**Hand-over after the customer visit: guided pneumatic cylinder**

The customer builds small assembly machines. They need a compact guided pneumatic cylinder to push, lift and clamp work in a straight line without the tool turning. We expect to build 3,000 a year.

**Work to be done**
- Stroke 30 mm, double acting.
- At 0.5 MPa, move a resisting load of 170 N outward and 115 N inward. Count on 70% of the theoretical force for a moving load.
- Carry a 5 kg tool whose weight acts across the travel, at the moving mounting face.
- Take 1.55 N m about the line of travel.
- Run up to 500 mm/s with 0.9 kg on it, and 250 mm/s with 5 kg. The unit itself must stop 0.18 J of moving energy at either end. The machine's throttles set the speed.

**Air and surroundings**
- Filtered air, 0.1 to 1.0 MPa, proof 1.5 MPa.
- Indoors, dry, no chips or coolant, -10 to 60 °C.
- R1/8 fittings, from above or from one side as the machine requires.
- The customer may add round 4 mm magnetic position switches.

**Room**
- Drawn in, at most 95 mm long, 105 mm wide and 50 mm high.
- At most 1.2 kg.

**What it bolts to**
- Base: four screws on 34 mm across by 24 mm along, either M5 from above or M6 from below, with two 4 mm dowels 34 mm apart midway between the pairs. Some machines use M5 hexagon bolts in two lines 50 mm apart instead.
- Rear: four M6 on 82 x 30 mm and two 4 mm dowels 34 mm apart.
- Tool: four M6 on 78 x 26 mm and two 4 mm dowels 34 mm apart. Nothing may stand above the tool face.

The designer's answer:

## What the loads ask for

A moving load may use 70% of the theoretical push, so 170 N at 0.5 MPa needs 170 / (0.7 x 0.5) = 486 mm² of piston. That is a bore of 24.9 mm, so I take 25 mm (491 mm²). A 20 mm bore would move only 110 N.

- Push: 245 N at 0.5 MPa and 491 N at 1.0 MPa.
- Pull with a 12 mm rod: (491 - 113) x 0.5 = 189 N, of which 132 N is usable. A 16 mm rod would leave 101 N and miss the target.
- Tool weight: 5 kg is 49 N, or 24.5 N on each of two guides.
- Torque: 1.55 N m on guides 64 mm apart is 24 N each.
- Energy: at 500 mm/s, 0.18 J allows 1.44 kg in all. With 0.9 kg of tool, the slide may weigh 0.54 kg.

## Where the guides go

| Question | Option | Result |
|---|---|---|
| Layout | Guide under the cylinder | A 25 bore and an 18 bush seat with three 2.5 mm walls make 50.5 mm, over the 50 mm limit before ports and screw heads take any room |
| | One guide beside it | The piston rod and its short bush must take one side of the torque's couple, 48 N at 32 mm |
| | **A guide on each side** | 42 mm high, 93 mm wide; the piston rod carries almost no side load |
| Guide bearing | Ball bushes | A usual 28 mm outside diameter for a 16 rod widens the body, and the rods must be hardened |
| | **Wrapped PTFE-lined bushes** | 18 mm outside; the pressure is low |
| Bore ends | Screwed flanges | Screws compete with the guides and dowels for the end faces |
| | **Covers behind circlips** | 3.1 mm of length at each end |

The base pattern sets the guide spacing. The M5 holes stand 17 mm from the centre, between bore and guide. With the guides at 32 mm, each 5.4 mm hole has 1.8 mm of wall toward the bore and 3.3 mm toward the bush seat.

## Holding 5 kg at full reach

Pushed out, the tool face stands 50.5 mm ahead of the bushes' front ends. Each bush is 30 mm long, and the rod still fills its whole length there.

- Pressure with weight and torque on one guide: 48.7 / (16 x 30) x (1 + 6 x 65.5 / 30) = 1.4 MPa, low for this kind of bush.
- Friction from the weight: end reactions of 66 and 41 N per guide, times two, times 0.1, make 21 N. The 30% reserve on push is 74 N.
- Rod bending under the tool weight is about 0.002 mm. The nominal running play of 0.03 mm matters more: 0.03 / 30 x 65.5 = 0.07 mm either way at the tool face. A shorter bush would enlarge this. The plate keeps the guide rods parallel, so with one up and the other down by half the play, the tool can turn only 0.015 / 32 = 0.0005 rad, or about 0.03°, either way.

The end joint, not bending, sets the 16 mm guide diameter: an M8 thread between flats 13 mm apart leaves 2.5 mm of steel on each side.

## Spending 67.5 mm of body

From front to rear: ring and recess 3.1, collar 11.1, stroke 30, piston with bumpers 15.2, head cover 5, recess and ring 3.1. A 7 mm gap and a 9 mm plate bring the drawn-in length to 83.5 mm.

Each cover has a short rim in a 26 mm seat and a 20° cone that stops it. Its O-ring seals in the 25 mm bore behind the cone. Fitted, the O-rings stand 25.7 mm across and the piston seal 25.8 mm, so both pass the 26 mm mouth and the ring groove untouched, and the cone squeezes them in.

## Stopping without metal on metal

A nitrile bumper on each piston face strikes the collar or the head cover. It bears on 196 mm² and stands 1.6 mm proud. I estimate 0.9 mm of squeeze and a peak of 1.6 kN at 1.0 MPa, still to be tested. At that force:

- the ring groove's edge carries 1,600 N on about 46 mm², or 35 MPa;
- the M5 piston bolt, tightened to 6 N m, clamps with about 6 / (0.2 x 0.005) = 6 kN, so the piston stays seated on the rod.

The guide rods end 1.5 mm inside the rear face when drawn in, so this squeeze pushes no rod into a wall behind.

## Getting air to the ends of the bore

Each top port feeds a slanted 3 mm drilling into a gallery round the bore. At 500 mm/s the air in it moves at 491 x 500 / 7.07 = 35 m/s. The galleries have 30° ramps, because the piston seal crosses the front one at assembly. In service it reaches neither.

The side ports join the top ones through cross drillings. The rear side port sits forward, at 44 mm, because a rear M6 hole fills the corner. It therefore needs a lengthwise drilling, shut by a 4 mm ball. Top ports have flat floors: 1.4 mm remains above the front bush seat, and a drill point would leave about 0.5 mm.

Two sunk taper plugs shut the side ports. Hoses go straight to the fittings, and the only cables are those of switches that the customer adds.

## Materials and processes at 3,000 a year

| Piece | Material | Process | What it asks of the shape |
|---|---|---|---|
| Body | 6063-T6 | Extruded, sawn, machined, honed, anodised | One section; switch grooves and T-slots come from the die |
| End plate | S235 | Milled from flat bar, nickel plated | Two set-ups, pockets with 3 mm corners |
| Guide rods, piston rod | C45 | Turned, flats milled, ground, chromed, polished | Ground 0.07 mm under the bush; chrome takes 0.04 of it |
| Collar, head cover | 6061-T6 | Turned, anodised | Sealing diameters cut in one chucking |
| Piston, magnet holder | 6061-T6 | Turned | Round features only |
| Bumpers | Nitrile, 90 Shore A | Moulded | Mould parts at the bead's shoulder |

The plate is steel because its screw heads are sunk. Only 1.5 mm remains under the guide screws and 2.3 mm under the centre screw. At 8.6 N m the M6 pulls about 7.2 kN (friction factor 0.2) on 44 mm², or 160 MPa.

Bought: bushes, seals, O-rings, ring magnet, circlips, screws, plugs, ball and label. The check valve for lifting or clamping has still to be added.

## Letting the piston rod find its line

1. Press the ball and guide bushes into the body. Fit the head cover and its ring from the rear.
2. Build the piston, magnet, holder and bumpers on the rod; tighten the M5 to 6 N m.
3. Slide this in from the front, then the collar and its ring.
4. Screw the guide rods to the plate, slide them in and push the slide to its stop. Tighten the guide screws there to 15 N m, which sets the rods parallel.
5. Tighten the centre screw after them. The piston rod's pocket has 0.3 mm of play, so three rods don't fight over one line.
6. Fit the port plugs with sealant and stick on the label.

Grease goes on with the seals and bushes. For service, the plate and guides come off first; the front circlip then frees the collar and piston.

## Check against the brief

| Target | Verdict |
|---|---|
| 30 mm stroke | Met: 67.5 mm of body less 37.5 mm of parts and recesses |
| 170 N out, 115 N in | Met: 172 and 132 N |
| 5 kg and 1.55 N m | Met: 1.4 MPa in the worse bush, or 0.7 MPa m/s even at 500 mm/s; such bushes take about 1.8 MPa m/s |
| 500 mm/s with 0.9 kg, 250 mm/s with 5 kg | Energy fits: with a 0.51 kg slide, 0.176 and 0.172 J; speed to be tested |
| Stop 0.18 J | To be tested |
| 1.5 MPa proof | Hoop stress 1.5 x 12.5 / 1.8 = 10 MPa at the M5 holes, against a yield of about 170 MPa; leaks to be tested |
| Air from 0.1 MPa | Pull is 38 N there, and friction from 5 kg takes 21 N; whether the seals run on the other 17 N must be tested |
| -10 to 60 °C | Nitrile suits it; to be tested |
| 95 x 105 x 50 mm | Met: 83.5 x 93 x 42 |
| 1.2 kg | Met: about 1 kg |
| Base, rear and tool patterns, flush tool face | Met: screws on 34 x 24, 82 x 30 and 78 x 26 mm, dowels 34 mm and T-slots 50 mm apart; screw heads at least 0.2 mm below the face |
| R1/8 from above or one side | Met: two Rc1/8 ports on each |
| Position switches | Grooves and magnet provided; switching to be tested |
| 3,000 a year | Processes suit it; not costed |

Trade-offs and open points:
- The slide alone holds nothing once the air is off: a lifted 5 kg tool could drop the whole 30 mm, and a clamp would let go. Each unit for lifting or clamping therefore needs an R1/8 pilot-operated check valve with a manual release for the trapped air. The valve isn't in the model or the parts list yet. It is to be packed loose, because the machine's mounting decides which port's pressure holds the load. The machine's builder screws it straight into that port and takes its pilot air from the other port's line. Before release for lifting or clamping, how far 5 kg sinks with the supply cut must be tested.
- The gap behind the plate closes to 7 mm and can pinch, so the machine must guard it. The customer has yet to confirm that guard.
- The guides have no wipers, which suits only the clean, dry setting.
- There is no adjustable cushion. More than 0.18 J needs an outside shock absorber.
- Bush tolerances can raise the 0.07 mm of movement at the tool face.
- An air drilling passes 1.3 mm from an M5 hole.
- The base's M6 threads share the 5.4 mm holes of the M5 screws, so they have only about 55% of full thread height over their 12 mm, and 0.8 mm of wall toward the T-slots. The tightening torque they stand must be tested before release.

design.py (build123d, millimetres) builds the pieces and their assembly, and ends with product, the parts list, where each made piece names the folder of its shop programs. Its other words: bodies: what moves as one, the first standing still; joins: how the copies of a body hold; joints: a tree, each at 0 in the pose drawn; stops: copies that meet at the end of a range; order: each copy with the way it comes from, and how far; show: about six seconds of the product at work; stands: false if it is held, hung or bolted down; mounted: what a wall, door or bench holds; carries: the load of its use; yearly: how many are made in a year; spec: the ratings, loads, sizes and flows of such a product; drives: what moves each axis; tools: tool points with their payload.

FILE: design.py
"""Compact guided pneumatic cylinder, bore 25, stroke 30, with plain bearings. It stands pushed out."""
import math

from build123d import *


# ---- Main sizes. The body's front face is y = 0, and the plate moves out toward -y.
BORE = 25
STROKE = 30
BODY_W, BODY_H, BODY_L = 93, 42, 37.5 + STROKE
AXIS_Z = BODY_H / 2
GUIDE_X = 32
PLATE_W, PLATE_H, PLATE_T = 91, 38, 9
PLATE_GAP = 7  # from plate to body when drawn in
EDGE = 0.3  # lead-in and edge break
LEAD_ANGLE = 30  # lead-ins on the rods, and ramps of the air galleries
CONE_ANGLE = 20  # ISO 3601-2 lead-in from a cover's seat to the bore
POINT_ANGLE = 140  # carbide drills
SLIP = 0.1  # play of a cover, pilot or rod end in its seat before coating
ROD_PLAY = 0.07  # ground size under the bush; the chrome, polished to f7, takes 0.04 of it

# ---- Threads: major diameter, pitch, tap drill
M5, M6, M8 = (5, 0.8, 4.2), (6, 1, 5), (8, 1.25, 6.8)
PIPE = (9.728, 0.907, 8.4)  # ISO 7-1 Rc1/8 for R1/8 fittings and plugs, drawn plain at the gauge diameter, which lies at the port's face
PIPE_TAPER = "1:16"  # of ports and plugs alike: a sunk plug binds only in a taper
M5_CLEAR, M6_CLEAR, M8_CLEAR = 5.3, 6.6, 9

# ---- The body's extruded section
CORNER_R = 0.4
DECK_Z = 39.5  # the sunk middle of the top
LAND_X = (21.5, 22.5)  # foot and top of the step up to the port land
RIB_X = (-17.5, -18.5, -23, -25.5)  # foot, top, top, foot
TROUGH_Z, TROUGH_CROWN = 36, 0.4
EAR_X = (-35.8, -37.6)  # foot and top of the ear's inner flank
EAR_R = 1.5
LOBE_R, LOBE_X = 18, 46.2  # each side's bulge round its guide, and how far it reaches
LOBE_HALF = 10.3  # from the axis up or down to the bulge's root
FOOT_H = 8.5  # the side's flat at a corner
FOOT_RELIEF = 0.6  # the corners stand clear of the mounting face
PORT_WALL_Z = 26.5  # lower edge of the flat wall with the side ports
RELIEF_W, RELIEF_H = 25, 2
SWITCH_X, SWITCH_D, SWITCH_NECK, SWITCH_SUNK = 5.5, 4.2, 3.2, 2.3  # for round 4 mm position switches
TEE_X, TEE_NECK, TEE_W = 25, 5.4, 8.4  # T-slots for M5 hexagon bolts
TEE_LIP, TEE_H, TEE_DEPTH = 2.8, 4.5, 8.2  # the slot's roof
SLOT_X, SLOT_H = (33, 36.5, 38), 6  # lightening slot: upright wall, roof's end, mouth's end
CORNER_X, CORNER_Z, CORNER_HOLE = 41, 15, 4
CORE_D = 24.2  # the bore as extruded
GUIDE_CLEAR = 17.2  # the guide bores as extruded, open at the rear

# ---- The body's machined features
SEAT_D = 26  # seats of collar and head cover; wider than gaskets and piston seal, which pass the ring groove untouched
RING_T, RING_GROOVE_D, RING_GROOVE_W, RING_MARGIN = 1.2, 27.2, 1.3, 1.8  # DIN 472 groove for 26 x 1.2, and its distance from the face
GALLERY_D, GALLERY_W = 26.4, 3.4  # relief at each end of the bore, where the air drilling opens clear of the piston seal
MOUTH = ((23.5, 1.5), (22.5, 3.5))  # stepped mouth of a guide bore: diameter, depth
BUSH_OD, BUSH_L, BUSH_Y = 18, 30, 4.5  # ISO 3547 wrapped bush in an H7 seat
MOUNT_X, MOUNT_Y, MOUNT_PITCH = 17, 17, 24
MOUNT_D, MOUNT_SINK_D, MOUNT_SINK = 5.4, 9.5, 5.5  # for M5 socket screws from above
MOUNT_THREAD = 12  # M6 from below
REAR_THREAD, REAR_DRILL = 15, 16.6  # M6 in the rear face
PIN_X, PIN_D, PIN_DEPTH = 17, 4, 6  # H7 locating holes for ISO 8734 dowels
PIN_DRILL = (3.8, 6.6)  # diameter and depth before reaming
PORT_X, PORT_Y = 28.5, (11.5, BODY_L - 10)
PORT_THREAD, PORT_DRILL = 9.2, 10.6  # any port takes a fitting or a plug; a flat floor spares the guide bore
SIDE_PORT_Z, SIDE_PORT_Y = 35, (PORT_Y[0], 44)
AIR_D, AIR_Z = 3, 33.5  # air drillings
AIR_RUN_ON = 0.5  # a drilling's run past the axis of the one it meets
SLANT_ANGLE, SLANT_OFFSET, SLANT_DEPTH = 40, 2.2, 31.5  # from each top port's mouth into its gallery
BALL_D, BALL_SUNK = 4, 2.3  # shuts the lengthwise drilling
BALL_SEAT, BALL_DRILL = (3.9, 3.1), (3.7, 3.7)  # reamed H7, and drilled before that: diameter, depth

# ---- Plate and rods
PLATE_CORNER_R = 0.6
TOOL_X, TOOL_Z = 39, 13  # M6 holes for the tool
GUIDE_SINK, CENTRE_SINK = (14, 5.5), (11, 4.2)  # counterbores: diameter and depth
GUIDE_POCKET, CENTRE_POCKET, POCKET_R = 2, 2.5, 3  # in the plate's back: they locate the rods, and hold them by their flats against the screws' torque
FLAT_PLAY, CENTRE_PLAY = 0.2, 0.3  # across a guide rod's flats, and round the piston rod, which finds its own line
GUIDE_D, ROD_D = 16, 12
GUIDE_SHORT = 1.5  # inside the rear face when drawn in, so that a squeezed bumper lets no rod strike a wall behind
GUIDE_L = GUIDE_POCKET + PLATE_GAP + BODY_L - GUIDE_SHORT
GUIDE_FLATS, ROD_FLATS = (13, GUIDE_POCKET + 0.5), (10, CENTRE_POCKET + 6.5)  # across, and long; the piston rod is held by its flats for the piston bolt too
GUIDE_HOLE = (M8, 12.5, 15.5)  # thread, its depth, drilled depth
ROD_HOLES = ((M6, 11.5, 14), (M5, 9, 11))  # at the plate and at the piston
ROD_LEAD = 0.6  # radial size of the lead-in at a rod's entering end

# ---- Collar and head cover
NOSE_D, NOSE_L = 17, 2.5
ROD_CLEAR = 12.6
COLLAR_FLANGE, SPIGOT_D = 6, 22.6  # the spigot backs the whole bumper, and air passes round it
ROD_SEAL_OD, ROD_SEAL_H = 16, 3
ROD_SEAL_AT, ROD_SEAL_GROOVE = 0.8, 3.2
ROD_BUSH_OD, ROD_BUSH_L, ROD_BUSH_SEAT = 14, 6, 6.2  # ISO 3547 wrapped bush, sunk below the face that the bumper strikes
COVER_EDGE = 0.15  # nearly square where a cover bears on its ring
COVER_RIM = 0.5  # a cover's length in the seat, ahead of its stop cone
COVER_T, COVER_RECESS = 5, (12, 2)  # the recess clears the piston bolt's head with the bumper squeezed flat
GASKET = (22.5, 1.5)  # O-ring: bore, cord; it seals in the bore itself, behind the cone
GASKET_AT, GASKET_GROOVE_W, GASKET_GROOVE_D = 2.2, 2, 22.7  # from a cover's outer face

# ---- Piston
PISTON_D, PISTON_L = BORE - 0.2, 7
ROD_POCKET = 3.3
PISTON_SEAL_ID, PISTON_SEAL_W, PISTON_SEAL_SQUEEZE = 18, 2.3, 0.4
PISTON_GROOVE_AT, PISTON_GROOVE_W = 2.9, 2.5
PISTON_GASKET, PISTON_GASKET_RECESS = (5, 1.5), (8.6, 1.15)  # snug on the bolt, so that air from neither side shifts it
PILOT_D, PILOT_DEPTH = 12, 1.5  # the magnet holder's pilot in the piston
MAGNET_OD, MAGNET_ID, MAGNET_T, MAGNET_PLAY = 24, 17, 2, 0.1
HOLDER_D, HOLDER_L, HOLDER_SINK = BORE - 0.4, 6.5, (10, 3.5)
BUMPER_SEAT, BUMPER_ID, BUMPER_PROUD = (22, 1.6), 14.6, 1.6  # the rubber has room to bulge, inward and outward
BEAD_D, BEAD_H, BEAD_GROOVE_D = 22.8, 0.8, 22.9  # a bumper's bead snaps into an undercut of its seat
BUMPER_VENTS, BUMPER_VENT_W, BUMPER_VENT_DEPTH = 3, 1.5, 0.5  # let the air under a seated bumper

# ---- Other bought parts
SCREW_L = 12
M5_HEAD, M6_HEAD, M8_HEAD = (8.5, 5, 4, 2.5), (10, 4, 5, 3.3), (13, 5, 5, 3.8)  # ISO 4762, DIN 6912, DIN 7984: head, height, key, socket depth
PLUG_L, PLUG_KEY, PLUG_SOCKET, PLUG_SUNK = 7, 5, 4, 0.8  # R1/8 of the sunk type, with the gauge diameter at its outer end
SOCKET_MOUTH = 1.2  # a hexagon socket's countersink, in key widths
RING_LUG, RING_BACK, RING_HOLE, RING_GAP = 3.8, 2.8, 2, 7.5  # low lugs, which pass the collar's nose
RING_TURN = 172  # the front ring lies with its lugs down
LABEL_L, LABEL_H, LABEL_T, LABEL_AT = 25, 11, 0.1, (0.5, 20.5)  # front edge, height of its middle

# ---- Places that follow from the sizes
LEAD_SLOPE = math.tan(math.radians(LEAD_ANGLE))
SEAT_CONE = (SEAT_D - BORE) / 2 / math.tan(math.radians(CONE_ANGLE))  # stops a cover, and leads its gasket and the piston seal in
GALLERY_RAMP = (GALLERY_D - BORE) / 2 / LEAD_SLOPE
GALLERY_Y = (PORT_Y[0], BODY_L - PORT_Y[0])
COVER_SUNK = RING_MARGIN + RING_GROOVE_W  # from an end face to its cover
PILOT_L = PILOT_DEPTH + MAGNET_PLAY
BUMPER_T = BUMPER_SEAT[1] + BUMPER_PROUD
PISTON_PACK = PISTON_L + HOLDER_L - PILOT_DEPTH + 2 * BUMPER_PROUD
COLLAR_L = BODY_L - STROKE - PISTON_PACK - COVER_T - 2 * COVER_SUNK
SEAT_L = COVER_SUNK + COVER_RIM
PLATE_BACK_Y = -PLATE_GAP - STROKE
PLATE_Y = PLATE_BACK_Y - PLATE_T
PISTON_Y = COVER_SUNK + COLLAR_L + BUMPER_PROUD
HOLDER_Y = PISTON_Y + PISTON_L - PILOT_DEPTH
COVER_Y = BODY_L - COVER_SUNK
ROD_Y = PLATE_BACK_Y - CENTRE_POCKET
ROD_L = PISTON_Y + ROD_POCKET - ROD_Y
BALL_Y = BODY_L - BALL_SUNK
SIDES = (-1, 1)
GUIDES = [(s * GUIDE_X, 0, AXIS_Z) for s in SIDES]
MOUNTS = [(s * MOUNT_X, MOUNT_Y + k * MOUNT_PITCH) for k in (0, 1) for s in SIDES]
TOP_MOUNTS, BASE_MOUNTS = [(x, y, BODY_H) for x, y in MOUNTS], [(x, y, 0) for x, y in MOUNTS]
BASE_PINS = [(s * PIN_X, MOUNT_Y + MOUNT_PITCH / 2, 0) for s in SIDES]
REAR_PINS = [(s * PIN_X, BODY_L, AXIS_Z) for s in SIDES]
REAR_MOUNTS = [(s * CORNER_X, BODY_L, AXIS_Z + t * CORNER_Z) for s, t in ((-1, -1), (1, -1), (-1, 1), (1, 1))]
TOP_PORTS = [(PORT_X, y, BODY_H) for y in PORT_Y]
SIDE_PORTS = [(BODY_W / 2, y, SIDE_PORT_Z) for y in SIDE_PORT_Y]
CROSS_DRILLINGS, CROSS_DEPTH = [(BODY_W / 2, y, AIR_Z) for y in SIDE_PORT_Y], BODY_W / 2 - PORT_X + AIR_RUN_ON
LONG_DRILLING, LONG_DEPTH = (PORT_X, BODY_L, AIR_Z), BODY_L - SIDE_PORT_Y[1] + AIR_RUN_ON
SLANT_DRILLINGS = [(PORT_X + SLANT_OFFSET, y, BODY_H) for y in GALLERY_Y]
SLANT = (math.sin(math.radians(SLANT_ANGLE)), 0, math.cos(math.radians(SLANT_ANGLE)))
TOOL_HOLES = [(s * TOOL_X, t * TOOL_Z, 0) for s, t in ((-1, -1), (-1, 1), (1, 1), (1, -1))]
PLATE_PINS = [(s * PIN_X, 0, 0) for s in SIDES]
PLATE_GUIDES = [(s * GUIDE_X, 0, 0) for s in SIDES]
PLATE_POCKETS = {  # places, outline, depth
    "guide rod": (PLATE_GUIDES, (GUIDE_D + SLIP, GUIDE_FLATS[0] + FLAT_PLAY, POCKET_R), GUIDE_POCKET),
    "piston rod": ([(0, 0, 0)], (ROD_D + CENTRE_PLAY, ROD_FLATS[0] + CENTRE_PLAY, POCKET_R), CENTRE_POCKET),
}
UP, DOWN, FRONT, REAR, SIDE = (0, 0, 1), (0, 0, -1), (0, -1, 0), (0, 1, 0), (1, 0, 0)
ABOVE, BELOW = (Align.CENTER, Align.CENTER, Align.MIN), (Align.CENTER, Align.CENTER, Align.MAX)


# ---- Hole features: each cuts down from the current locations
def on_face(normal, *points):
    return Locations(*[Plane(p, z_dir=normal).location for p in points])


def point_length(d):
    return d / 2 / math.tan(math.radians(POINT_ANGLE / 2))


def bored(d, depth, lead=0.0, start=0.0):
    """A flat-bottomed hole, with a lead-in where it starts."""
    Cylinder(d / 2, depth, align=BELOW, mode=Mode.SUBTRACT)
    if lead:
        with Locations((0, 0, -start)):
            Cone(d / 2, d / 2 + lead, lead, align=BELOW, mode=Mode.SUBTRACT)


def drilled(d, depth):
    """A blind hole that ends in the drill's point."""
    bored(d, depth)
    with Locations((0, 0, -depth)):
        Cone(0, d / 2, point_length(d), align=BELOW, mode=Mode.SUBTRACT)


def tapped(thread, depth, drill_depth):
    drilled(thread[2], drill_depth)
    bored(thread[0], depth, EDGE)


def locating_hole():
    drilled(*PIN_DRILL)
    bored(PIN_D, PIN_DEPTH, EDGE)


def port():
    bored(PIPE[2], PORT_DRILL)
    bored(PIPE[0], PORT_THREAD, EDGE)


def bumper_seat():
    bored(*BUMPER_SEAT, EDGE)
    with Locations((0, 0, -BUMPER_SEAT[1])):
        Cylinder(BEAD_GROOVE_D / 2, BEAD_H, align=ABOVE, mode=Mode.SUBTRACT)


def cover_seat():
    """A cover's seat down to its cone, with the groove of its retaining ring."""
    bored(SEAT_D, SEAT_L, EDGE)
    with Locations((0, 0, -SEAT_L)):
        Cone(BORE / 2, SEAT_D / 2, SEAT_CONE, align=BELOW, mode=Mode.SUBTRACT)
    with Locations((0, 0, -COVER_SUNK)):
        Cylinder(RING_GROOVE_D / 2, RING_GROOVE_W, align=ABOVE, mode=Mode.SUBTRACT)


def air_gallery():
    """A relief round the bore, with a ramp to each side."""
    Cylinder(GALLERY_D / 2, GALLERY_W, mode=Mode.SUBTRACT)
    with Locations((0, 0, GALLERY_W / 2)):
        Cone(GALLERY_D / 2, BORE / 2, GALLERY_RAMP, align=ABOVE, mode=Mode.SUBTRACT)
    with Locations((0, 0, -GALLERY_W / 2)):
        Cone(BORE / 2, GALLERY_D / 2, GALLERY_RAMP, align=BELOW, mode=Mode.SUBTRACT)


def ring_groove(root_d, outer_d, at, width):
    """The half section of a groove round the z axis."""
    with BuildSketch(Plane.XZ) as groove:
        with Locations((root_d / 2, at)):
            Rectangle((outer_d - root_d) / 2, width, align=Align.MIN)
    return groove.sketch


def rim(part, d, z):
    """The round edge of that diameter at that height."""
    return part.edges().filter_by(GeomType.CIRCLE).filter_by(lambda e: abs(2 * e.radius - d) < 1e-3 and abs(e.arc_center.Z - z) < 1e-3)


def lobe_point(side, z):
    return side * (LOBE_X - LOBE_R + math.sqrt(LOBE_R**2 - (z - AXIS_Z) ** 2)), z


# ---- Made pieces
def body_section():
    """The extrusion as it leaves the die: x across, y up."""
    half, low, high = BODY_W / 2, AXIS_Z - LOBE_HALF, AXIS_Z + LOBE_HALF
    with BuildSketch() as section:
        with BuildLine():
            Polyline(lobe_point(-1, low), (-half, FOOT_H), (-half, FOOT_RELIEF), (-SLOT_X[1], FOOT_RELIEF), (-SLOT_X[0], 0),
                     (SLOT_X[0], 0), (SLOT_X[1], FOOT_RELIEF), (half, FOOT_RELIEF), (half, FOOT_H), lobe_point(1, low))
            ThreePointArc(lobe_point(1, low), lobe_point(1, AXIS_Z), lobe_point(1, PORT_WALL_Z))
            Polyline(lobe_point(1, PORT_WALL_Z), (half, PORT_WALL_Z), (half, BODY_H), (LAND_X[1], BODY_H), (LAND_X[0], DECK_Z),
                     (RIB_X[0], DECK_Z), (RIB_X[1], BODY_H), (RIB_X[2], BODY_H), (RIB_X[3], TROUGH_Z))
            SagittaArc((RIB_X[3], TROUGH_Z), (EAR_X[0], TROUGH_Z), -TROUGH_CROWN)
            Polyline((EAR_X[0], TROUGH_Z), (EAR_X[1], BODY_H), (-half, BODY_H), (-half, BODY_H - FOOT_H), lobe_point(-1, high))
            ThreePointArc(lobe_point(-1, high), lobe_point(-1, AXIS_Z), lobe_point(-1, low))
        make_face()
        Rectangle(RELIEF_W, 2 * RELIEF_H, mode=Mode.SUBTRACT)
        for side in SIDES:
            for face_z, inward in ((DECK_Z, -1), (RELIEF_H, 1)):  # switch grooves
                with Locations((side * SWITCH_X, face_z)):
                    Rectangle(SWITCH_NECK, 2 * SWITCH_SUNK, mode=Mode.SUBTRACT)
                    with Locations((0, inward * SWITCH_SUNK)):
                        Circle(SWITCH_D / 2, mode=Mode.SUBTRACT)
            with Locations((side * TEE_X, 0)):  # T-slot
                Rectangle(TEE_NECK, 2 * TEE_DEPTH, mode=Mode.SUBTRACT)
                with Locations((0, TEE_LIP + TEE_H / 2)):
                    Rectangle(TEE_W, TEE_H, mode=Mode.SUBTRACT)
            slot = [(SLOT_X[0], 0), (SLOT_X[2], 0), (SLOT_X[1], SLOT_H), (SLOT_X[0], SLOT_H)]
            Polygon(*[(side * x, z) for x, z in slot[::side]], align=None, mode=Mode.SUBTRACT)
        ear = section.vertices().sort_by_distance((EAR_X[1], BODY_H, 0))[0]
        fillet([v for v in section.vertices() if v != ear], CORNER_R)
        fillet(section.vertices().sort_by_distance((EAR_X[1], BODY_H, 0))[0], EAR_R)
        with Locations((0, AXIS_Z)):
            Circle(CORE_D / 2, mode=Mode.SUBTRACT)
        with Locations(*[(x, z) for x, _, z in GUIDES]):
            Circle(GUIDE_CLEAR / 2, mode=Mode.SUBTRACT)
        with Locations(*[(x, z) for x, _, z in REAR_MOUNTS[:3]]):  # the ports fill the fourth corner
            Circle(CORNER_HOLE / 2, mode=Mode.SUBTRACT)
    return section.sketch


def make_body():
    section = Plane.XZ * body_section()
    with BuildPart() as body:
        extrude(section, amount=BODY_L, dir=REAR)
        with on_face(FRONT, (0, 0, AXIS_Z)):
            bored(BORE, BODY_L)
            cover_seat()
        with on_face(REAR, (0, BODY_L, AXIS_Z)):
            cover_seat()
        with on_face(FRONT, *GUIDES):
            for d, depth in MOUTH:
                bored(d, depth)
            bored(BUSH_OD, BUSH_Y + BUSH_L, EDGE, start=MOUTH[-1][1])
        # Mounting from above, from below and from the rear
        with on_face(UP, *TOP_MOUNTS):
            bored(MOUNT_D, BODY_H)
            bored(MOUNT_SINK_D, MOUNT_SINK)
        with on_face(DOWN, *BASE_MOUNTS):
            bored(M6[0], MOUNT_THREAD, EDGE)
        with on_face(DOWN, *BASE_PINS):
            locating_hole()
        with on_face(REAR, *REAR_MOUNTS):
            tapped(M6, REAR_THREAD, REAR_DRILL)
        with on_face(REAR, *REAR_PINS):
            locating_hole()
        # Air: side port, cross drilling, top port, slanted drilling, gallery, bore
        with on_face(FRONT, *[(0, y, AXIS_Z) for y in GALLERY_Y]):
            air_gallery()
        with on_face(UP, *TOP_PORTS):
            port()
        with on_face(SIDE, *SIDE_PORTS):
            port()
        with on_face(SIDE, *CROSS_DRILLINGS):
            bored(AIR_D, CROSS_DEPTH)
        with on_face(REAR, LONG_DRILLING):
            drilled(AIR_D, LONG_DEPTH)
            drilled(*BALL_DRILL)
            bored(*BALL_SEAT, EDGE)
        with on_face(SLANT, *SLANT_DRILLINGS):
            bored(AIR_D, SLANT_DEPTH)
    return body.part


def make_end_plate():
    """The tool face is z = 0, and the plate lies below it."""
    with BuildPart() as plate:
        with BuildSketch():
            RectangleRounded(PLATE_W, PLATE_H, PLATE_CORNER_R)
        extrude(amount=-PLATE_T)
        chamfer(plate.edges().group_by(Axis.Z)[0] + plate.edges().group_by(Axis.Z)[-1], EDGE)
        with Locations(*TOOL_HOLES):
            bored(M6[0], PLATE_T, EDGE)
        with Locations(*PLATE_PINS):
            locating_hole()
        with Locations(*PLATE_GUIDES):
            bored(M8_CLEAR, PLATE_T)
            bored(*GUIDE_SINK, EDGE)
        bored(M6_CLEAR, PLATE_T)
        bored(*CENTRE_SINK, EDGE)
        for places, outline, depth in PLATE_POCKETS.values():
            with BuildSketch(Plane.XY.offset(-PLATE_T)):
                with Locations(*places):
                    RectangleRounded(*outline)
            extrude(amount=depth, mode=Mode.SUBTRACT)
        chamfer(plate.faces().sort_by(Axis.Z)[0].inner_wires().edges(), EDGE)
    return plate.part


def rod_blank(d, length, lead_at_start):
    """The half section of a rod: a long lead-in at the end that enters a bush or seal, a short one at the other."""
    r, long_lead, short_lead = (d - ROD_PLAY) / 2, (ROD_LEAD, ROD_LEAD / LEAD_SLOPE), (EDGE, EDGE)
    start, end = (long_lead, short_lead) if lead_at_start else (short_lead, long_lead)
    with BuildSketch(Plane.XZ) as half:
        Polygon((0, 0), (r - start[0], 0), (r, start[1]), (r, length - end[1]), (r - end[0], length), (0, length), align=None)
    return half.sketch


def spanner_flats(d, across, length):
    """What two flats take off a rod's end; they run out on a slope that a seal can pass."""
    with BuildSketch(Plane.YZ) as flats:
        run_out = (d - across) / 2 / LEAD_SLOPE
        Polygon((across / 2, 0), (d / 2, 0), (d / 2, length + run_out), (across / 2, length), align=None)
        mirror(about=Plane.YZ)
    return flats.sketch


def make_guide_rod():
    """The end in the plate is z = 0."""
    with BuildPart() as rod:
        revolve(rod_blank(GUIDE_D, GUIDE_L, lead_at_start=False), Axis.Z)
        extrude(spanner_flats(GUIDE_D, *GUIDE_FLATS), amount=GUIDE_D, both=True, mode=Mode.SUBTRACT)
        with on_face(DOWN, (0, 0, 0)):
            tapped(*GUIDE_HOLE)
    return rod.part


def make_piston_rod():
    """The end in the plate is z = 0."""
    with BuildPart() as rod:
        revolve(rod_blank(ROD_D, ROD_L, lead_at_start=True), Axis.Z)
        extrude(spanner_flats(ROD_D, *ROD_FLATS), amount=ROD_D, both=True, mode=Mode.SUBTRACT)
        for way, z, hole in zip((DOWN, UP), (0, ROD_L), ROD_HOLES):
            with on_face(way, (0, 0, z)):
                tapped(*hole)
    return rod.part


def cover_disc(length):
    """The half section of a cover, its outer face at z = 0: rim in the seat, stop cone, pilot in the bore. Its play leaves the ring room to go in."""
    outer, pilot = (SEAT_D - SLIP) / 2, (BORE - SLIP) / 2
    with BuildSketch(Plane.XZ) as half:
        Polygon((0, 0), (outer - COVER_EDGE, 0), (outer, COVER_EDGE), (outer, COVER_RIM), (pilot, COVER_RIM + SEAT_CONE),
                (pilot, length - EDGE), (pilot - EDGE, length), (0, length), align=None)
    return half.sketch


def make_collar():
    """The face under the retaining ring is z = 0."""
    with BuildPart() as collar:
        revolve(cover_disc(COLLAR_FLANGE), Axis.Z)
        Cylinder(NOSE_D / 2, NOSE_L, align=BELOW)
        Cylinder(SPIGOT_D / 2, COLLAR_L, align=ABOVE)
        chamfer(rim(collar, NOSE_D, -NOSE_L) + rim(collar, SPIGOT_D, COLLAR_L), EDGE)
        revolve(ring_groove(GASKET_GROOVE_D, SEAT_D, GASKET_AT, GASKET_GROOVE_W), Axis.Z, mode=Mode.SUBTRACT)
        with on_face(DOWN, (0, 0, -NOSE_L)):
            bored(ROD_CLEAR, NOSE_L + COLLAR_L, EDGE)
        with Locations((0, 0, COLLAR_L)):
            bored(ROD_BUSH_OD, ROD_BUSH_SEAT, EDGE)
        revolve(ring_groove(ROD_D, ROD_SEAL_OD, ROD_SEAL_AT, ROD_SEAL_GROOVE), Axis.Z, mode=Mode.SUBTRACT)
    return collar.part


def make_head_cover():
    """The face under the retaining ring is z = 0."""
    with BuildPart() as cover:
        revolve(cover_disc(COVER_T), Axis.Z)
        revolve(ring_groove(GASKET_GROOVE_D, SEAT_D, GASKET_AT, GASKET_GROOVE_W), Axis.Z, mode=Mode.SUBTRACT)
        with Locations((0, 0, COVER_T)):
            bored(*COVER_RECESS, EDGE)
    return cover.part


def make_piston():
    """The rod's side is z = 0."""
    with BuildPart() as piston:
        Cylinder(PISTON_D / 2, PISTON_L, align=ABOVE)
        chamfer(piston.edges().filter_by(GeomType.CIRCLE), EDGE)
        revolve(ring_groove(PISTON_SEAL_ID, BORE, PISTON_GROOVE_AT, PISTON_GROOVE_W), Axis.Z, mode=Mode.SUBTRACT)
        with on_face(DOWN, (0, 0, 0)):
            bumper_seat()
            bored(ROD_D, ROD_POCKET, EDGE, start=BUMPER_SEAT[1])
            bored(PISTON_GASKET_RECESS[0], ROD_POCKET + PISTON_GASKET_RECESS[1])
            bored(M5_CLEAR, PISTON_L)
        with Locations((0, 0, PISTON_L)):
            bored(PILOT_D, PILOT_DEPTH, EDGE)
    return piston.part


def make_magnet_holder():
    """The pilot's tip, which bears on the piston, is z = 0."""
    with BuildPart() as holder:
        for d, start in ((PILOT_D - SLIP, 0), (MAGNET_ID - MAGNET_PLAY, PILOT_L), (HOLDER_D, PILOT_L + MAGNET_T)):
            with Locations((0, 0, start)):
                Cylinder(d / 2, HOLDER_L - start, align=ABOVE)
            chamfer(rim(holder, d, start), EDGE)
        chamfer(rim(holder, HOLDER_D, HOLDER_L), EDGE)
        with Locations((0, 0, HOLDER_L)):
            bumper_seat()
            bored(*HOLDER_SINK, EDGE, start=BUMPER_SEAT[1])
            bored(M5_CLEAR, HOLDER_L)
    return holder.part


def make_bumper():
    """Nitrile of 90 Shore A. The back, with the bead, is z = 0; the vented face strikes the cover."""
    with BuildPart() as bumper:
        Cylinder(BEAD_D / 2, BEAD_H, align=ABOVE)
        chamfer(rim(bumper, BEAD_D, 0), EDGE)
        Cylinder(BUMPER_SEAT[0] / 2, BUMPER_T, align=ABOVE)
        Cylinder(BUMPER_ID / 2, BUMPER_T, align=ABOVE, mode=Mode.SUBTRACT)
        with BuildSketch(Plane.XY.offset(BUMPER_T)):
            with PolarLocations((BUMPER_SEAT[0] + BUMPER_ID) / 4, BUMPER_VENTS):
                Rectangle(BUMPER_ID / 2, BUMPER_VENT_W)
        extrude(amount=-BUMPER_VENT_DEPTH, mode=Mode.SUBTRACT)
    return bumper.part


# ---- Bought pieces
def wrapped_bush(bore, outer, length):
    """Drawn as fitted: it is sold oversize, and takes its size from the H7 seat."""
    lead, joint = 0.6, 0.2
    with BuildPart() as bush:
        Cylinder(outer / 2, length, align=ABOVE)
        chamfer(bush.edges().filter_by(GeomType.CIRCLE), lead, lead * math.tan(math.radians(20)), reference=bush.faces().filter_by(GeomType.CYLINDER)[0])
        Cylinder(bore / 2, length, align=ABOVE, mode=Mode.SUBTRACT)
        chamfer(rim(bush, bore, 0) + rim(bush, bore, length), EDGE)
        with Locations((-outer / 2, 0, 0)):  # the strip's butt joint, to the side
            Box(outer, joint, length, align=ABOVE, mode=Mode.SUBTRACT)
    return bush.part


def make_guide_bush():
    return wrapped_bush(GUIDE_D, BUSH_OD, BUSH_L)


def make_rod_bush():
    return wrapped_bush(ROD_D, ROD_BUSH_OD, ROD_BUSH_L)


def o_ring(bore, cord):
    with BuildPart() as ring:
        Torus((bore + cord) / 2, cord / 2)
    return ring.part


def make_cover_gasket():
    return o_ring(*GASKET)


def make_piston_gasket():
    return o_ring(*PISTON_GASKET)


def make_rod_seal():
    """A U-cup, its lips drawn free and open toward +z, the pressure."""
    inner, outer, h = ROD_D / 2, ROD_SEAL_OD / 2, ROD_SEAL_H
    flare, heel, lip = 0.2, 0.1, 0.6
    with BuildPart() as seal:
        with BuildSketch(Plane.XZ):
            Polygon((inner + heel, 0), (outer - heel, 0), (outer - heel, h / 2), (outer + flare, h), (outer + flare - lip, h), ((inner + outer) / 2, 0.6 * h),
                    (inner - flare + lip, h), (inner - flare, h), (inner + heel, h / 2), align=None)
        revolve(axis=Axis.Z)
    return seal.part


def make_piston_seal():
    """A narrow double-acting seal with a wide foot and a round crown, drawn free about z = 0."""
    root, crown = PISTON_SEAL_ID / 2, BORE / 2 + PISTON_SEAL_SQUEEZE
    foot, web = 1.1, 1.5
    with BuildPart() as seal:
        with BuildSketch(Plane.XZ):
            with Locations((root, 0)):
                Rectangle(foot, PISTON_SEAL_W, align=(Align.MIN, Align.CENTER))
                Rectangle(crown - web / 2 - root, web, align=(Align.MIN, Align.CENTER))
            with Locations((crown - web / 2, 0)):
                Circle(web / 2)
        revolve(axis=Axis.Z)
    return seal.part


def make_magnet():
    with BuildPart() as magnet:
        Cylinder(MAGNET_OD / 2, MAGNET_T, align=ABOVE)
        Cylinder(MAGNET_ID / 2, MAGNET_T, align=ABOVE, mode=Mode.SUBTRACT)
        chamfer(magnet.edges().filter_by(GeomType.CIRCLE), EDGE)
    return magnet.part


def make_retaining_ring():
    """Drawn sprung into its groove, the gap toward -y."""
    outer = RING_GROOVE_D / 2
    reach, across = outer - RING_LUG + RING_HOLE, RING_GAP / 2 + RING_HOLE
    turn = math.asin(across / reach)
    with BuildPart() as ring:
        with BuildSketch() as flat:
            Circle(outer + RING_BACK)
            with Locations((0, -0.2 * RING_BACK)):
                Circle(outer - 0.8 * RING_BACK, mode=Mode.SUBTRACT)  # off centre: the ring thins toward its lugs
            with Locations(Location((0, 0, 0), (0, 0, math.degrees(turn)))):
                with Locations((-RING_GAP / 4, -outer)):
                    Rectangle(2 * RING_HOLE + RING_GAP / 2, 2 * RING_LUG)
            mirror(about=Plane.YZ)
            Circle(outer, mode=Mode.INTERSECT)
            Rectangle(RING_GAP, 2 * outer, align=(Align.CENTER, Align.MAX), mode=Mode.SUBTRACT)
            fillet(flat.vertices(), 0.15 * RING_BACK)
            with Locations(*[(side * across, -reach * math.cos(turn)) for side in SIDES]):
                Circle(RING_HOLE / 2, mode=Mode.SUBTRACT)
        extrude(amount=RING_T)
    return ring.part


def hexagon_socket(key, depth):
    """What a key's socket takes out below z = 0, with its countersunk mouth."""
    mouth = SOCKET_MOUTH * key / 2
    with BuildPart(mode=Mode.PRIVATE) as socket:
        with BuildSketch():
            RegularPolygon(key / 2, 6, major_radius=False)
        extrude(amount=-depth)
        Cone(0, mouth, mouth * LEAD_SLOPE, align=BELOW)
    return socket.part


def socket_screw(thread, head):
    head_d, head_h, key, socket = head
    with BuildPart() as screw:
        Cylinder(head_d / 2, head_h, align=ABOVE)
        fillet(rim(screw, head_d, head_h), 0.5)
        Cylinder(thread[0] / 2, SCREW_L, align=BELOW)
        chamfer(rim(screw, thread[0], -SCREW_L), 0.6)
        with Locations((0, 0, head_h)):
            add(hexagon_socket(key, socket), mode=Mode.SUBTRACT)
    return screw.part


def make_guide_screw():
    return socket_screw(M8, M8_HEAD)


def make_centre_screw():
    return socket_screw(M6, M6_HEAD)


def make_piston_bolt():
    return socket_screw(M5, M5_HEAD)


def make_port_plug():
    """Its taper thread is drawn plain, at the gauge diameter."""
    with BuildPart() as plug:
        Cylinder(PIPE[0] / 2, PLUG_L, align=BELOW)
        chamfer(plug.edges().filter_by(GeomType.CIRCLE), 0.8 * PIPE[1])
        add(hexagon_socket(PLUG_KEY, PLUG_SOCKET), mode=Mode.SUBTRACT)
    return plug.part


def make_sealing_ball():
    with BuildPart() as ball:
        Sphere(BALL_D / 2)
    return ball.part


def make_label():
    """A blank film, curved about the y axis as it lies on the body's side."""
    with BuildPart() as label:
        with BuildSketch(Plane.XZ):
            Circle(LOBE_R + LABEL_T)
            Circle(LOBE_R, mode=Mode.SUBTRACT)
            with Locations((LOBE_R, LABEL_AT[1] - AXIS_Z)):
                Rectangle(LOBE_R, LABEL_H, mode=Mode.INTERSECT)
        extrude(amount=-LABEL_L)
    return label.part


def rearward(y, x=0, turn=0):
    """On a rod's axis, with the piece's +z toward the rear."""
    return Location((x, y, AXIS_Z), (-90, 0, turn))


def forward(y, x=0, turn=0):
    """On a rod's axis, with the piece's +z toward the plate."""
    return Location((x, y, AXIS_Z), (90, 0, turn))


if __name__ == "__main__":
    guide_rod, guide_bush, guide_screw = make_guide_rod(), make_guide_bush(), make_guide_screw()
    gasket, ring, bumper, plug = make_cover_gasket(), make_retaining_ring(), make_bumper(), make_port_plug()
    gasket_middle = GASKET_AT + GASKET_GROOVE_W / 2
    assembly = Compound(children=[
        Location((0, 0, 0)) * make_body(),  # Body-1
        *[rearward(BUSH_Y, x) * guide_bush for x, _, _ in GUIDES],  # Guide bush
        Location((PORT_X, BALL_Y, AIR_Z)) * make_sealing_ball(),  # Sealing ball-1
        *[Location((x - PLUG_SUNK, y, z), (0, 90, 0)) * plug for x, y, z in SIDE_PORTS],  # Port plug
        Location((LOBE_X - LOBE_R, LABEL_AT[0], AXIS_Z)) * make_label(),  # Label-1
        rearward(COVER_SUNK) * make_collar(),  # Collar-1
        rearward(COVER_SUNK + ROD_SEAL_AT) * make_rod_seal(),  # Rod seal-1
        rearward(COVER_SUNK + COLLAR_L - ROD_BUSH_SEAT) * make_rod_bush(),  # Rod bush-1
        rearward(COVER_SUNK + gasket_middle) * gasket,  # Cover gasket-1
        rearward(COVER_SUNK - RING_T, turn=RING_TURN) * ring,  # Retaining ring-1
        forward(COVER_Y) * make_head_cover(),  # Head cover-1
        forward(COVER_Y - gasket_middle) * gasket,  # Cover gasket-2
        rearward(COVER_Y) * ring,  # Retaining ring-2
        rearward(ROD_Y) * make_piston_rod(),  # Piston rod-1
        rearward(PISTON_Y) * make_piston(),  # Piston-1
        rearward(PISTON_Y + ROD_POCKET + PISTON_GASKET_RECESS[1] / 2) * make_piston_gasket(),  # Piston gasket-1
        rearward(PISTON_Y + PISTON_GROOVE_AT + PISTON_GROOVE_W / 2) * make_piston_seal(),  # Piston seal-1
        rearward(HOLDER_Y + PILOT_L) * make_magnet(),  # Magnet-1
        rearward(HOLDER_Y) * make_magnet_holder(),  # Magnet holder-1
        rearward(HOLDER_Y + HOLDER_L - HOLDER_SINK[1]) * make_piston_bolt(),  # Piston bolt-1
        forward(PISTON_Y + BUMPER_SEAT[1]) * bumper,  # Bumper-1
        rearward(HOLDER_Y + HOLDER_L - BUMPER_SEAT[1]) * bumper,  # Bumper-2
        forward(PLATE_Y) * make_end_plate(),  # End plate-1
        *[rearward(PLATE_BACK_Y - GUIDE_POCKET, x) * guide_rod for x, _, _ in GUIDES],  # Guide rod
        *[forward(PLATE_Y + GUIDE_SINK[1], x) * guide_screw for x, _, _ in GUIDES],  # Guide screw
        forward(PLATE_Y + CENTRE_SINK[1], turn=45) * make_centre_screw(),  # Centre screw-1
    ])


def male_thread(thread, length, **more):
    return [{"male": True, "d": thread[0], "pitch": thread[1], "from": [0, 0, 0], "to": [0, 0, -length], **more}]


BUSH_MATERIAL = "mild steel strip with sintered bronze and PTFE lining"
BORE_AREA = math.pi * BORE**2 / 4
RATED_MPA, MOST_MPA, PROOF_MPA = 0.5, 1.0, 1.5
LOAD_RATIO = 0.7  # the share of the theoretical push that a moving load may take
PLATE_TORQUE = 1550  # N mm allowed about the piston rod
PLATE_MIDDLE = [0, PLATE_Y, AXIS_Z]
IMPACT_J = 0.18
STOP_N = 1600  # a bumper's peak force when it takes IMPACT_J and the air's work at MOST_MPA

# Duty: speed and payload are separate limits, tied by IMPACT_J. With the slide's 0.5 kg, 500 mm/s holds up to 0.9 kg of load, and
# the full 5 kg moves at 250 mm/s, set by the machine's meter-out flow controls; more than that takes an outside shock absorber.
# A bumper bears on 196 mm2 and gives 0.7 of its 1.6 at 0.5 MPa, 0.9 at 1.0 MPa, so metal never meets metal.

# Supply: filtered air at 0.1 to 1.0 MPa from the machine's 5/2 valve. The rear port pushes the plate out and the front
# port draws it in. There is no electric part; the magnet works the user's switches in the grooves.
# The gap behind the plate closes to 7 and can pinch: the machine that the cylinder is built into guards it.
product = {
    "name": "Guided pneumatic cylinder 25 x 30",
    "yearly": 3000,
    "pieces": {
        "Body": {"folder": "body", "material": "aluminium 6063-T6", "finish": "anodised aluminium"},
        "End plate": {"folder": "end_plate", "material": "mild steel S235", "finish": "#c4b5b7 nickel"},
        "Guide rod": {"folder": "guide_rod", "material": "steel C45", "finish": "chrome"},
        "Piston rod": {"folder": "piston_rod", "material": "steel C45", "finish": "chrome"},
        "Collar": {"folder": "collar", "material": "aluminium 6061-T6", "finish": "anodised aluminium"},
        "Head cover": {"folder": "head_cover", "material": "aluminium 6061-T6", "finish": "anodised aluminium"},
        "Piston": {"folder": "piston", "material": "aluminium 6061-T6", "finish": "aluminium"},
        "Magnet holder": {"folder": "magnet_holder", "material": "aluminium 6061-T6", "finish": "aluminium"},
        "Bumper": {"folder": "bumper", "material": "rubber NBR", "finish": "black rubber"},
        "Guide bush": {"bought": "wrapped composite bush 16 x 18 x 30", "material": BUSH_MATERIAL, "finish": "dark grey steel", "grams": 12},
        "Rod bush": {"bought": "wrapped composite bush 12 x 14 x 6", "material": BUSH_MATERIAL, "finish": "dark grey steel", "grams": 1.8},
        "Rod seal": {"bought": "pneumatic rod seal 12 x 16 x 3, nitrile u-cup, 10 bar", "material": "rubber NBR", "finish": "black rubber", "grams": 0.3},
        "Piston seal": {"bought": "pneumatic piston seal 25 x 18 x 2.3, nitrile, double-acting, 10 bar", "material": "rubber NBR", "finish": "black rubber", "grams": 0.5},
        "Cover gasket": {"bought": "ORING 22.5x1.5", "material": "rubber NBR"},
        "Piston gasket": {"bought": "ORING 5x1.5", "material": "rubber NBR"},
        "Magnet": {"bought": "ring magnet 24 x 17 x 2, magnetised along, plastic-bonded ferrite", "material": "bonded ferrite magnet", "finish": "dark grey plastic", "grams": 1.6},
        "Retaining ring": {"bought": "bore circlip 26 x 1.2 with low lugs, groove 27.2 x 1.3", "material": "spring steel", "finish": "blackened spring steel", "grams": 1.5},
        "Guide screw": {"bought": "low head socket cap screw DIN 7984 M8x12", "material": "alloy steel 42CrMo4", "finish": "nickel", "grams": 8.5, "threads": male_thread(M8, SCREW_L)},
        "Centre screw": {"bought": "low head socket cap screw DIN 6912 M6x12, class 010.9", "material": "alloy steel 42CrMo4", "finish": "nickel", "grams": 4.5, "threads": male_thread(M6, SCREW_L)},
        "Piston bolt": {"bought": "ISO4762 M5x12"},
        "Port plug": {"bought": "taper screw plug R1/8 x 7, sunk type, steel, hexagon socket 5", "material": "mild steel S235", "finish": "#bfaea2 nickel", "grams": 3.1,
                      "threads": male_thread(PIPE, PLUG_L, taper=PIPE_TAPER)},
        "Sealing ball": {"bought": "BALL 4", "material": "stainless steel 420"},
        "Label": {"bought": "self-adhesive polyester label 25 x 11", "material": "PET", "finish": "#f0f0f6 plastic", "grams": 0.04},
    },
    "bodies": {
        "body": ["Body-1"],
        "slide": ["End plate-1", "Guide rod-1", "Guide rod-2", "Guide screw-1", "Guide screw-2", "Centre screw-1", "Piston rod-1", "Piston-1",
                  "Piston gasket-1", "Piston seal-1", "Magnet-1", "Magnet holder-1", "Piston bolt-1", "Bumper-1", "Bumper-2"],
    },
    "joins": [
        ["Guide bush-1", "Body-1", "press"], ["Guide bush-2", "Body-1", "press"], ["Sealing ball-1", "Body-1", "press"],
        ["Rod bush-1", "Collar-1", "press"], ["Bumper-1", "Piston-1", "snap"], ["Bumper-2", "Magnet holder-1", "snap"],
        ["Retaining ring-1", "Body-1", "snap"], ["Retaining ring-2", "Body-1", "snap"], ["Label-1", "Body-1", "glue"],
        ["Guide screw-1", "Guide rod-1", "glue"], ["Guide screw-2", "Guide rod-2", "glue"], ["Centre screw-1", "Piston rod-1", "glue"],
        ["Piston bolt-1", "Piston rod-1", "glue"], ["Port plug-1", "Body-1", "glue"], ["Port plug-2", "Body-1", "glue"],
    ],
    "joints": [{"name": "stroke", "type": "slide", "on": "body", "moves": "slide", "at": [0, 0, AXIS_Z], "axis": FRONT, "range": [-STROKE, 0]}],
    "stops": [
        {"joint": "stroke", "at": 0, "between": ["Bumper-1", "Collar-1"]},
        {"joint": "stroke", "at": -STROKE, "between": ["Bumper-2", "Head cover-1"]},
    ],
    "drives": [{"joint": "stroke", "by": ["Body-1", "Piston-1"], "rated": round(RATED_MPA * BORE_AREA), "peak": round(MOST_MPA * BORE_AREA), "speed": 500, "brake": False}],
    "tools": [{"on": "End plate-1", "at": PLATE_MIDDLE, "payload_kg": 5}],
    # Bore, galleries, rods, bushes, gaskets and seals go together with grade 2 lithium soap grease, which also fills the rod seal's U
    "order": [
        {"put": ["Body-1"]},
        {"put": ["Sealing ball-1"], "from": REAR, "travel": 10},
        {"put": ["Guide bush-1", "Guide bush-2"], "from": FRONT, "travel": 40},
        {"group": "head cover", "steps": [
            {"put": ["Head cover-1"]},
            {"put": ["Cover gasket-2"], "from": FRONT, "travel": 10},
        ]},
        {"put": ["@head cover"], "from": REAR, "travel": 15},
        {"put": ["Retaining ring-2"], "from": REAR, "travel": 10},
        {"group": "holder", "steps": [
            {"put": ["Magnet holder-1"]},
            {"put": ["Bumper-2"], "from": REAR, "travel": 10},
            {"put": ["Magnet-1"], "from": FRONT, "travel": 10},
        ]},
        {"group": "piston", "steps": [
            {"put": ["Piston-1"]},
            {"put": ["Piston seal-1"], "from": REAR, "travel": 10},
            {"put": ["Piston gasket-1"], "from": FRONT, "travel": 10},
            {"put": ["Bumper-1"], "from": FRONT, "travel": 10},
            {"put": ["Piston rod-1"], "from": FRONT, "travel": 10},
            {"put": ["@holder"], "from": REAR, "travel": 10},
            {"put": ["Piston bolt-1"], "from": REAR, "travel": 25},
        ]},
        {"put": ["@piston"], "from": FRONT, "travel": 40},
        {"group": "collar", "steps": [
            {"put": ["Collar-1"]},
            {"put": ["Rod seal-1"], "from": REAR, "travel": 20},
            {"put": ["Rod bush-1"], "from": REAR, "travel": 15},
            {"put": ["Cover gasket-1"], "from": REAR, "travel": 15},
        ]},
        {"put": ["@collar"], "from": FRONT, "travel": 60},
        {"put": ["Retaining ring-1"], "from": FRONT, "travel": 45},
        {"group": "guide", "steps": [
            {"put": ["End plate-1"]},
            {"put": ["Guide rod-1", "Guide rod-2"], "from": REAR, "travel": 10},
            {"put": ["Guide screw-1", "Guide screw-2"], "from": FRONT, "travel": 25},
        ]},
        # The piston rod is turned so that its flats enter the plate's pocket, and the slide is pushed in to its stop. There the guide
        # screws get their last turn, which sets the rods parallel, and the centre screw follows; the pockets take the torque
        {"put": ["@guide"], "from": FRONT, "travel": 45},
        {"put": ["Centre screw-1"], "from": FRONT, "travel": 25},
        {"put": ["Port plug-1", "Port plug-2"], "from": SIDE, "travel": 12},
        {"put": ["Label-1"], "from": SIDE, "travel": 10},
    ],
    "show": [
        {"move": {"stroke": -STROKE}, "seconds": 1.2},
        {"move": {"stroke": 0}, "seconds": 1.2},
        {"move": {"stroke": -STROKE}, "seconds": 0.6},
        {"move": {"stroke": 0}, "seconds": 0.6},
        {"move": {"stroke": -STROKE}, "seconds": 1.2},
        {"move": {"stroke": 0}, "seconds": 1.2},
    ],
    "carries": [{"on": ["End plate-1"], "newtons": 60}],
    "stands": False,
    "mounted": ["Body-1"],
    "spec": {
        "size": [BODY_L - PLATE_Y, BODY_W, BODY_H],
        "grams": 1050,
        "impact_joules": IMPACT_J,
        "mates": [["Body-1", "G1/8"], ["Body-1", "M6"], ["End plate-1", "M6"]],
        "work": [{"drive": "stroke", "by": "fluid", "out": "stroke", "travel": STROKE, "newtons": round(LOAD_RATIO * RATED_MPA * BORE_AREA), "rated": round(RATED_MPA * BORE_AREA)}],
        "loads": [
            {"in": "Body-1", "bar": 10 * PROOF_MPA},
            {"on": "End plate-1", "newtons": round(MOST_MPA * BORE_AREA), "way": REAR, "at": PLATE_MIDDLE},
            {"on": "End plate-1", "newtons": STOP_N, "way": FRONT, "at": PLATE_MIDDLE},
            {"on": "End plate-1", "newtons": round(PLATE_TORQUE / TOOL_X), "way": DOWN, "at": [TOOL_X, PLATE_Y, AXIS_Z]},
        ],
        "flows": [  # each ends in its shut chamber; the front one's bore is the width of the ring gap round the spigot, behind a drilling of 3
            {"of": "air", "bar": 10 * MOST_MPA, "in": [PORT_X, PORT_Y[0], BODY_H - 1], "out": [0, GALLERY_Y[0], AXIS_Z + (GALLERY_D + SPIGOT_D) / 4], "bore": 1.2},
            {"of": "air", "bar": 10 * MOST_MPA, "in": [PORT_X, PORT_Y[1], BODY_H - 1], "out": [0, PORT_Y[1], AXIS_Z], "bore": 2.5},
        ],
    },
}
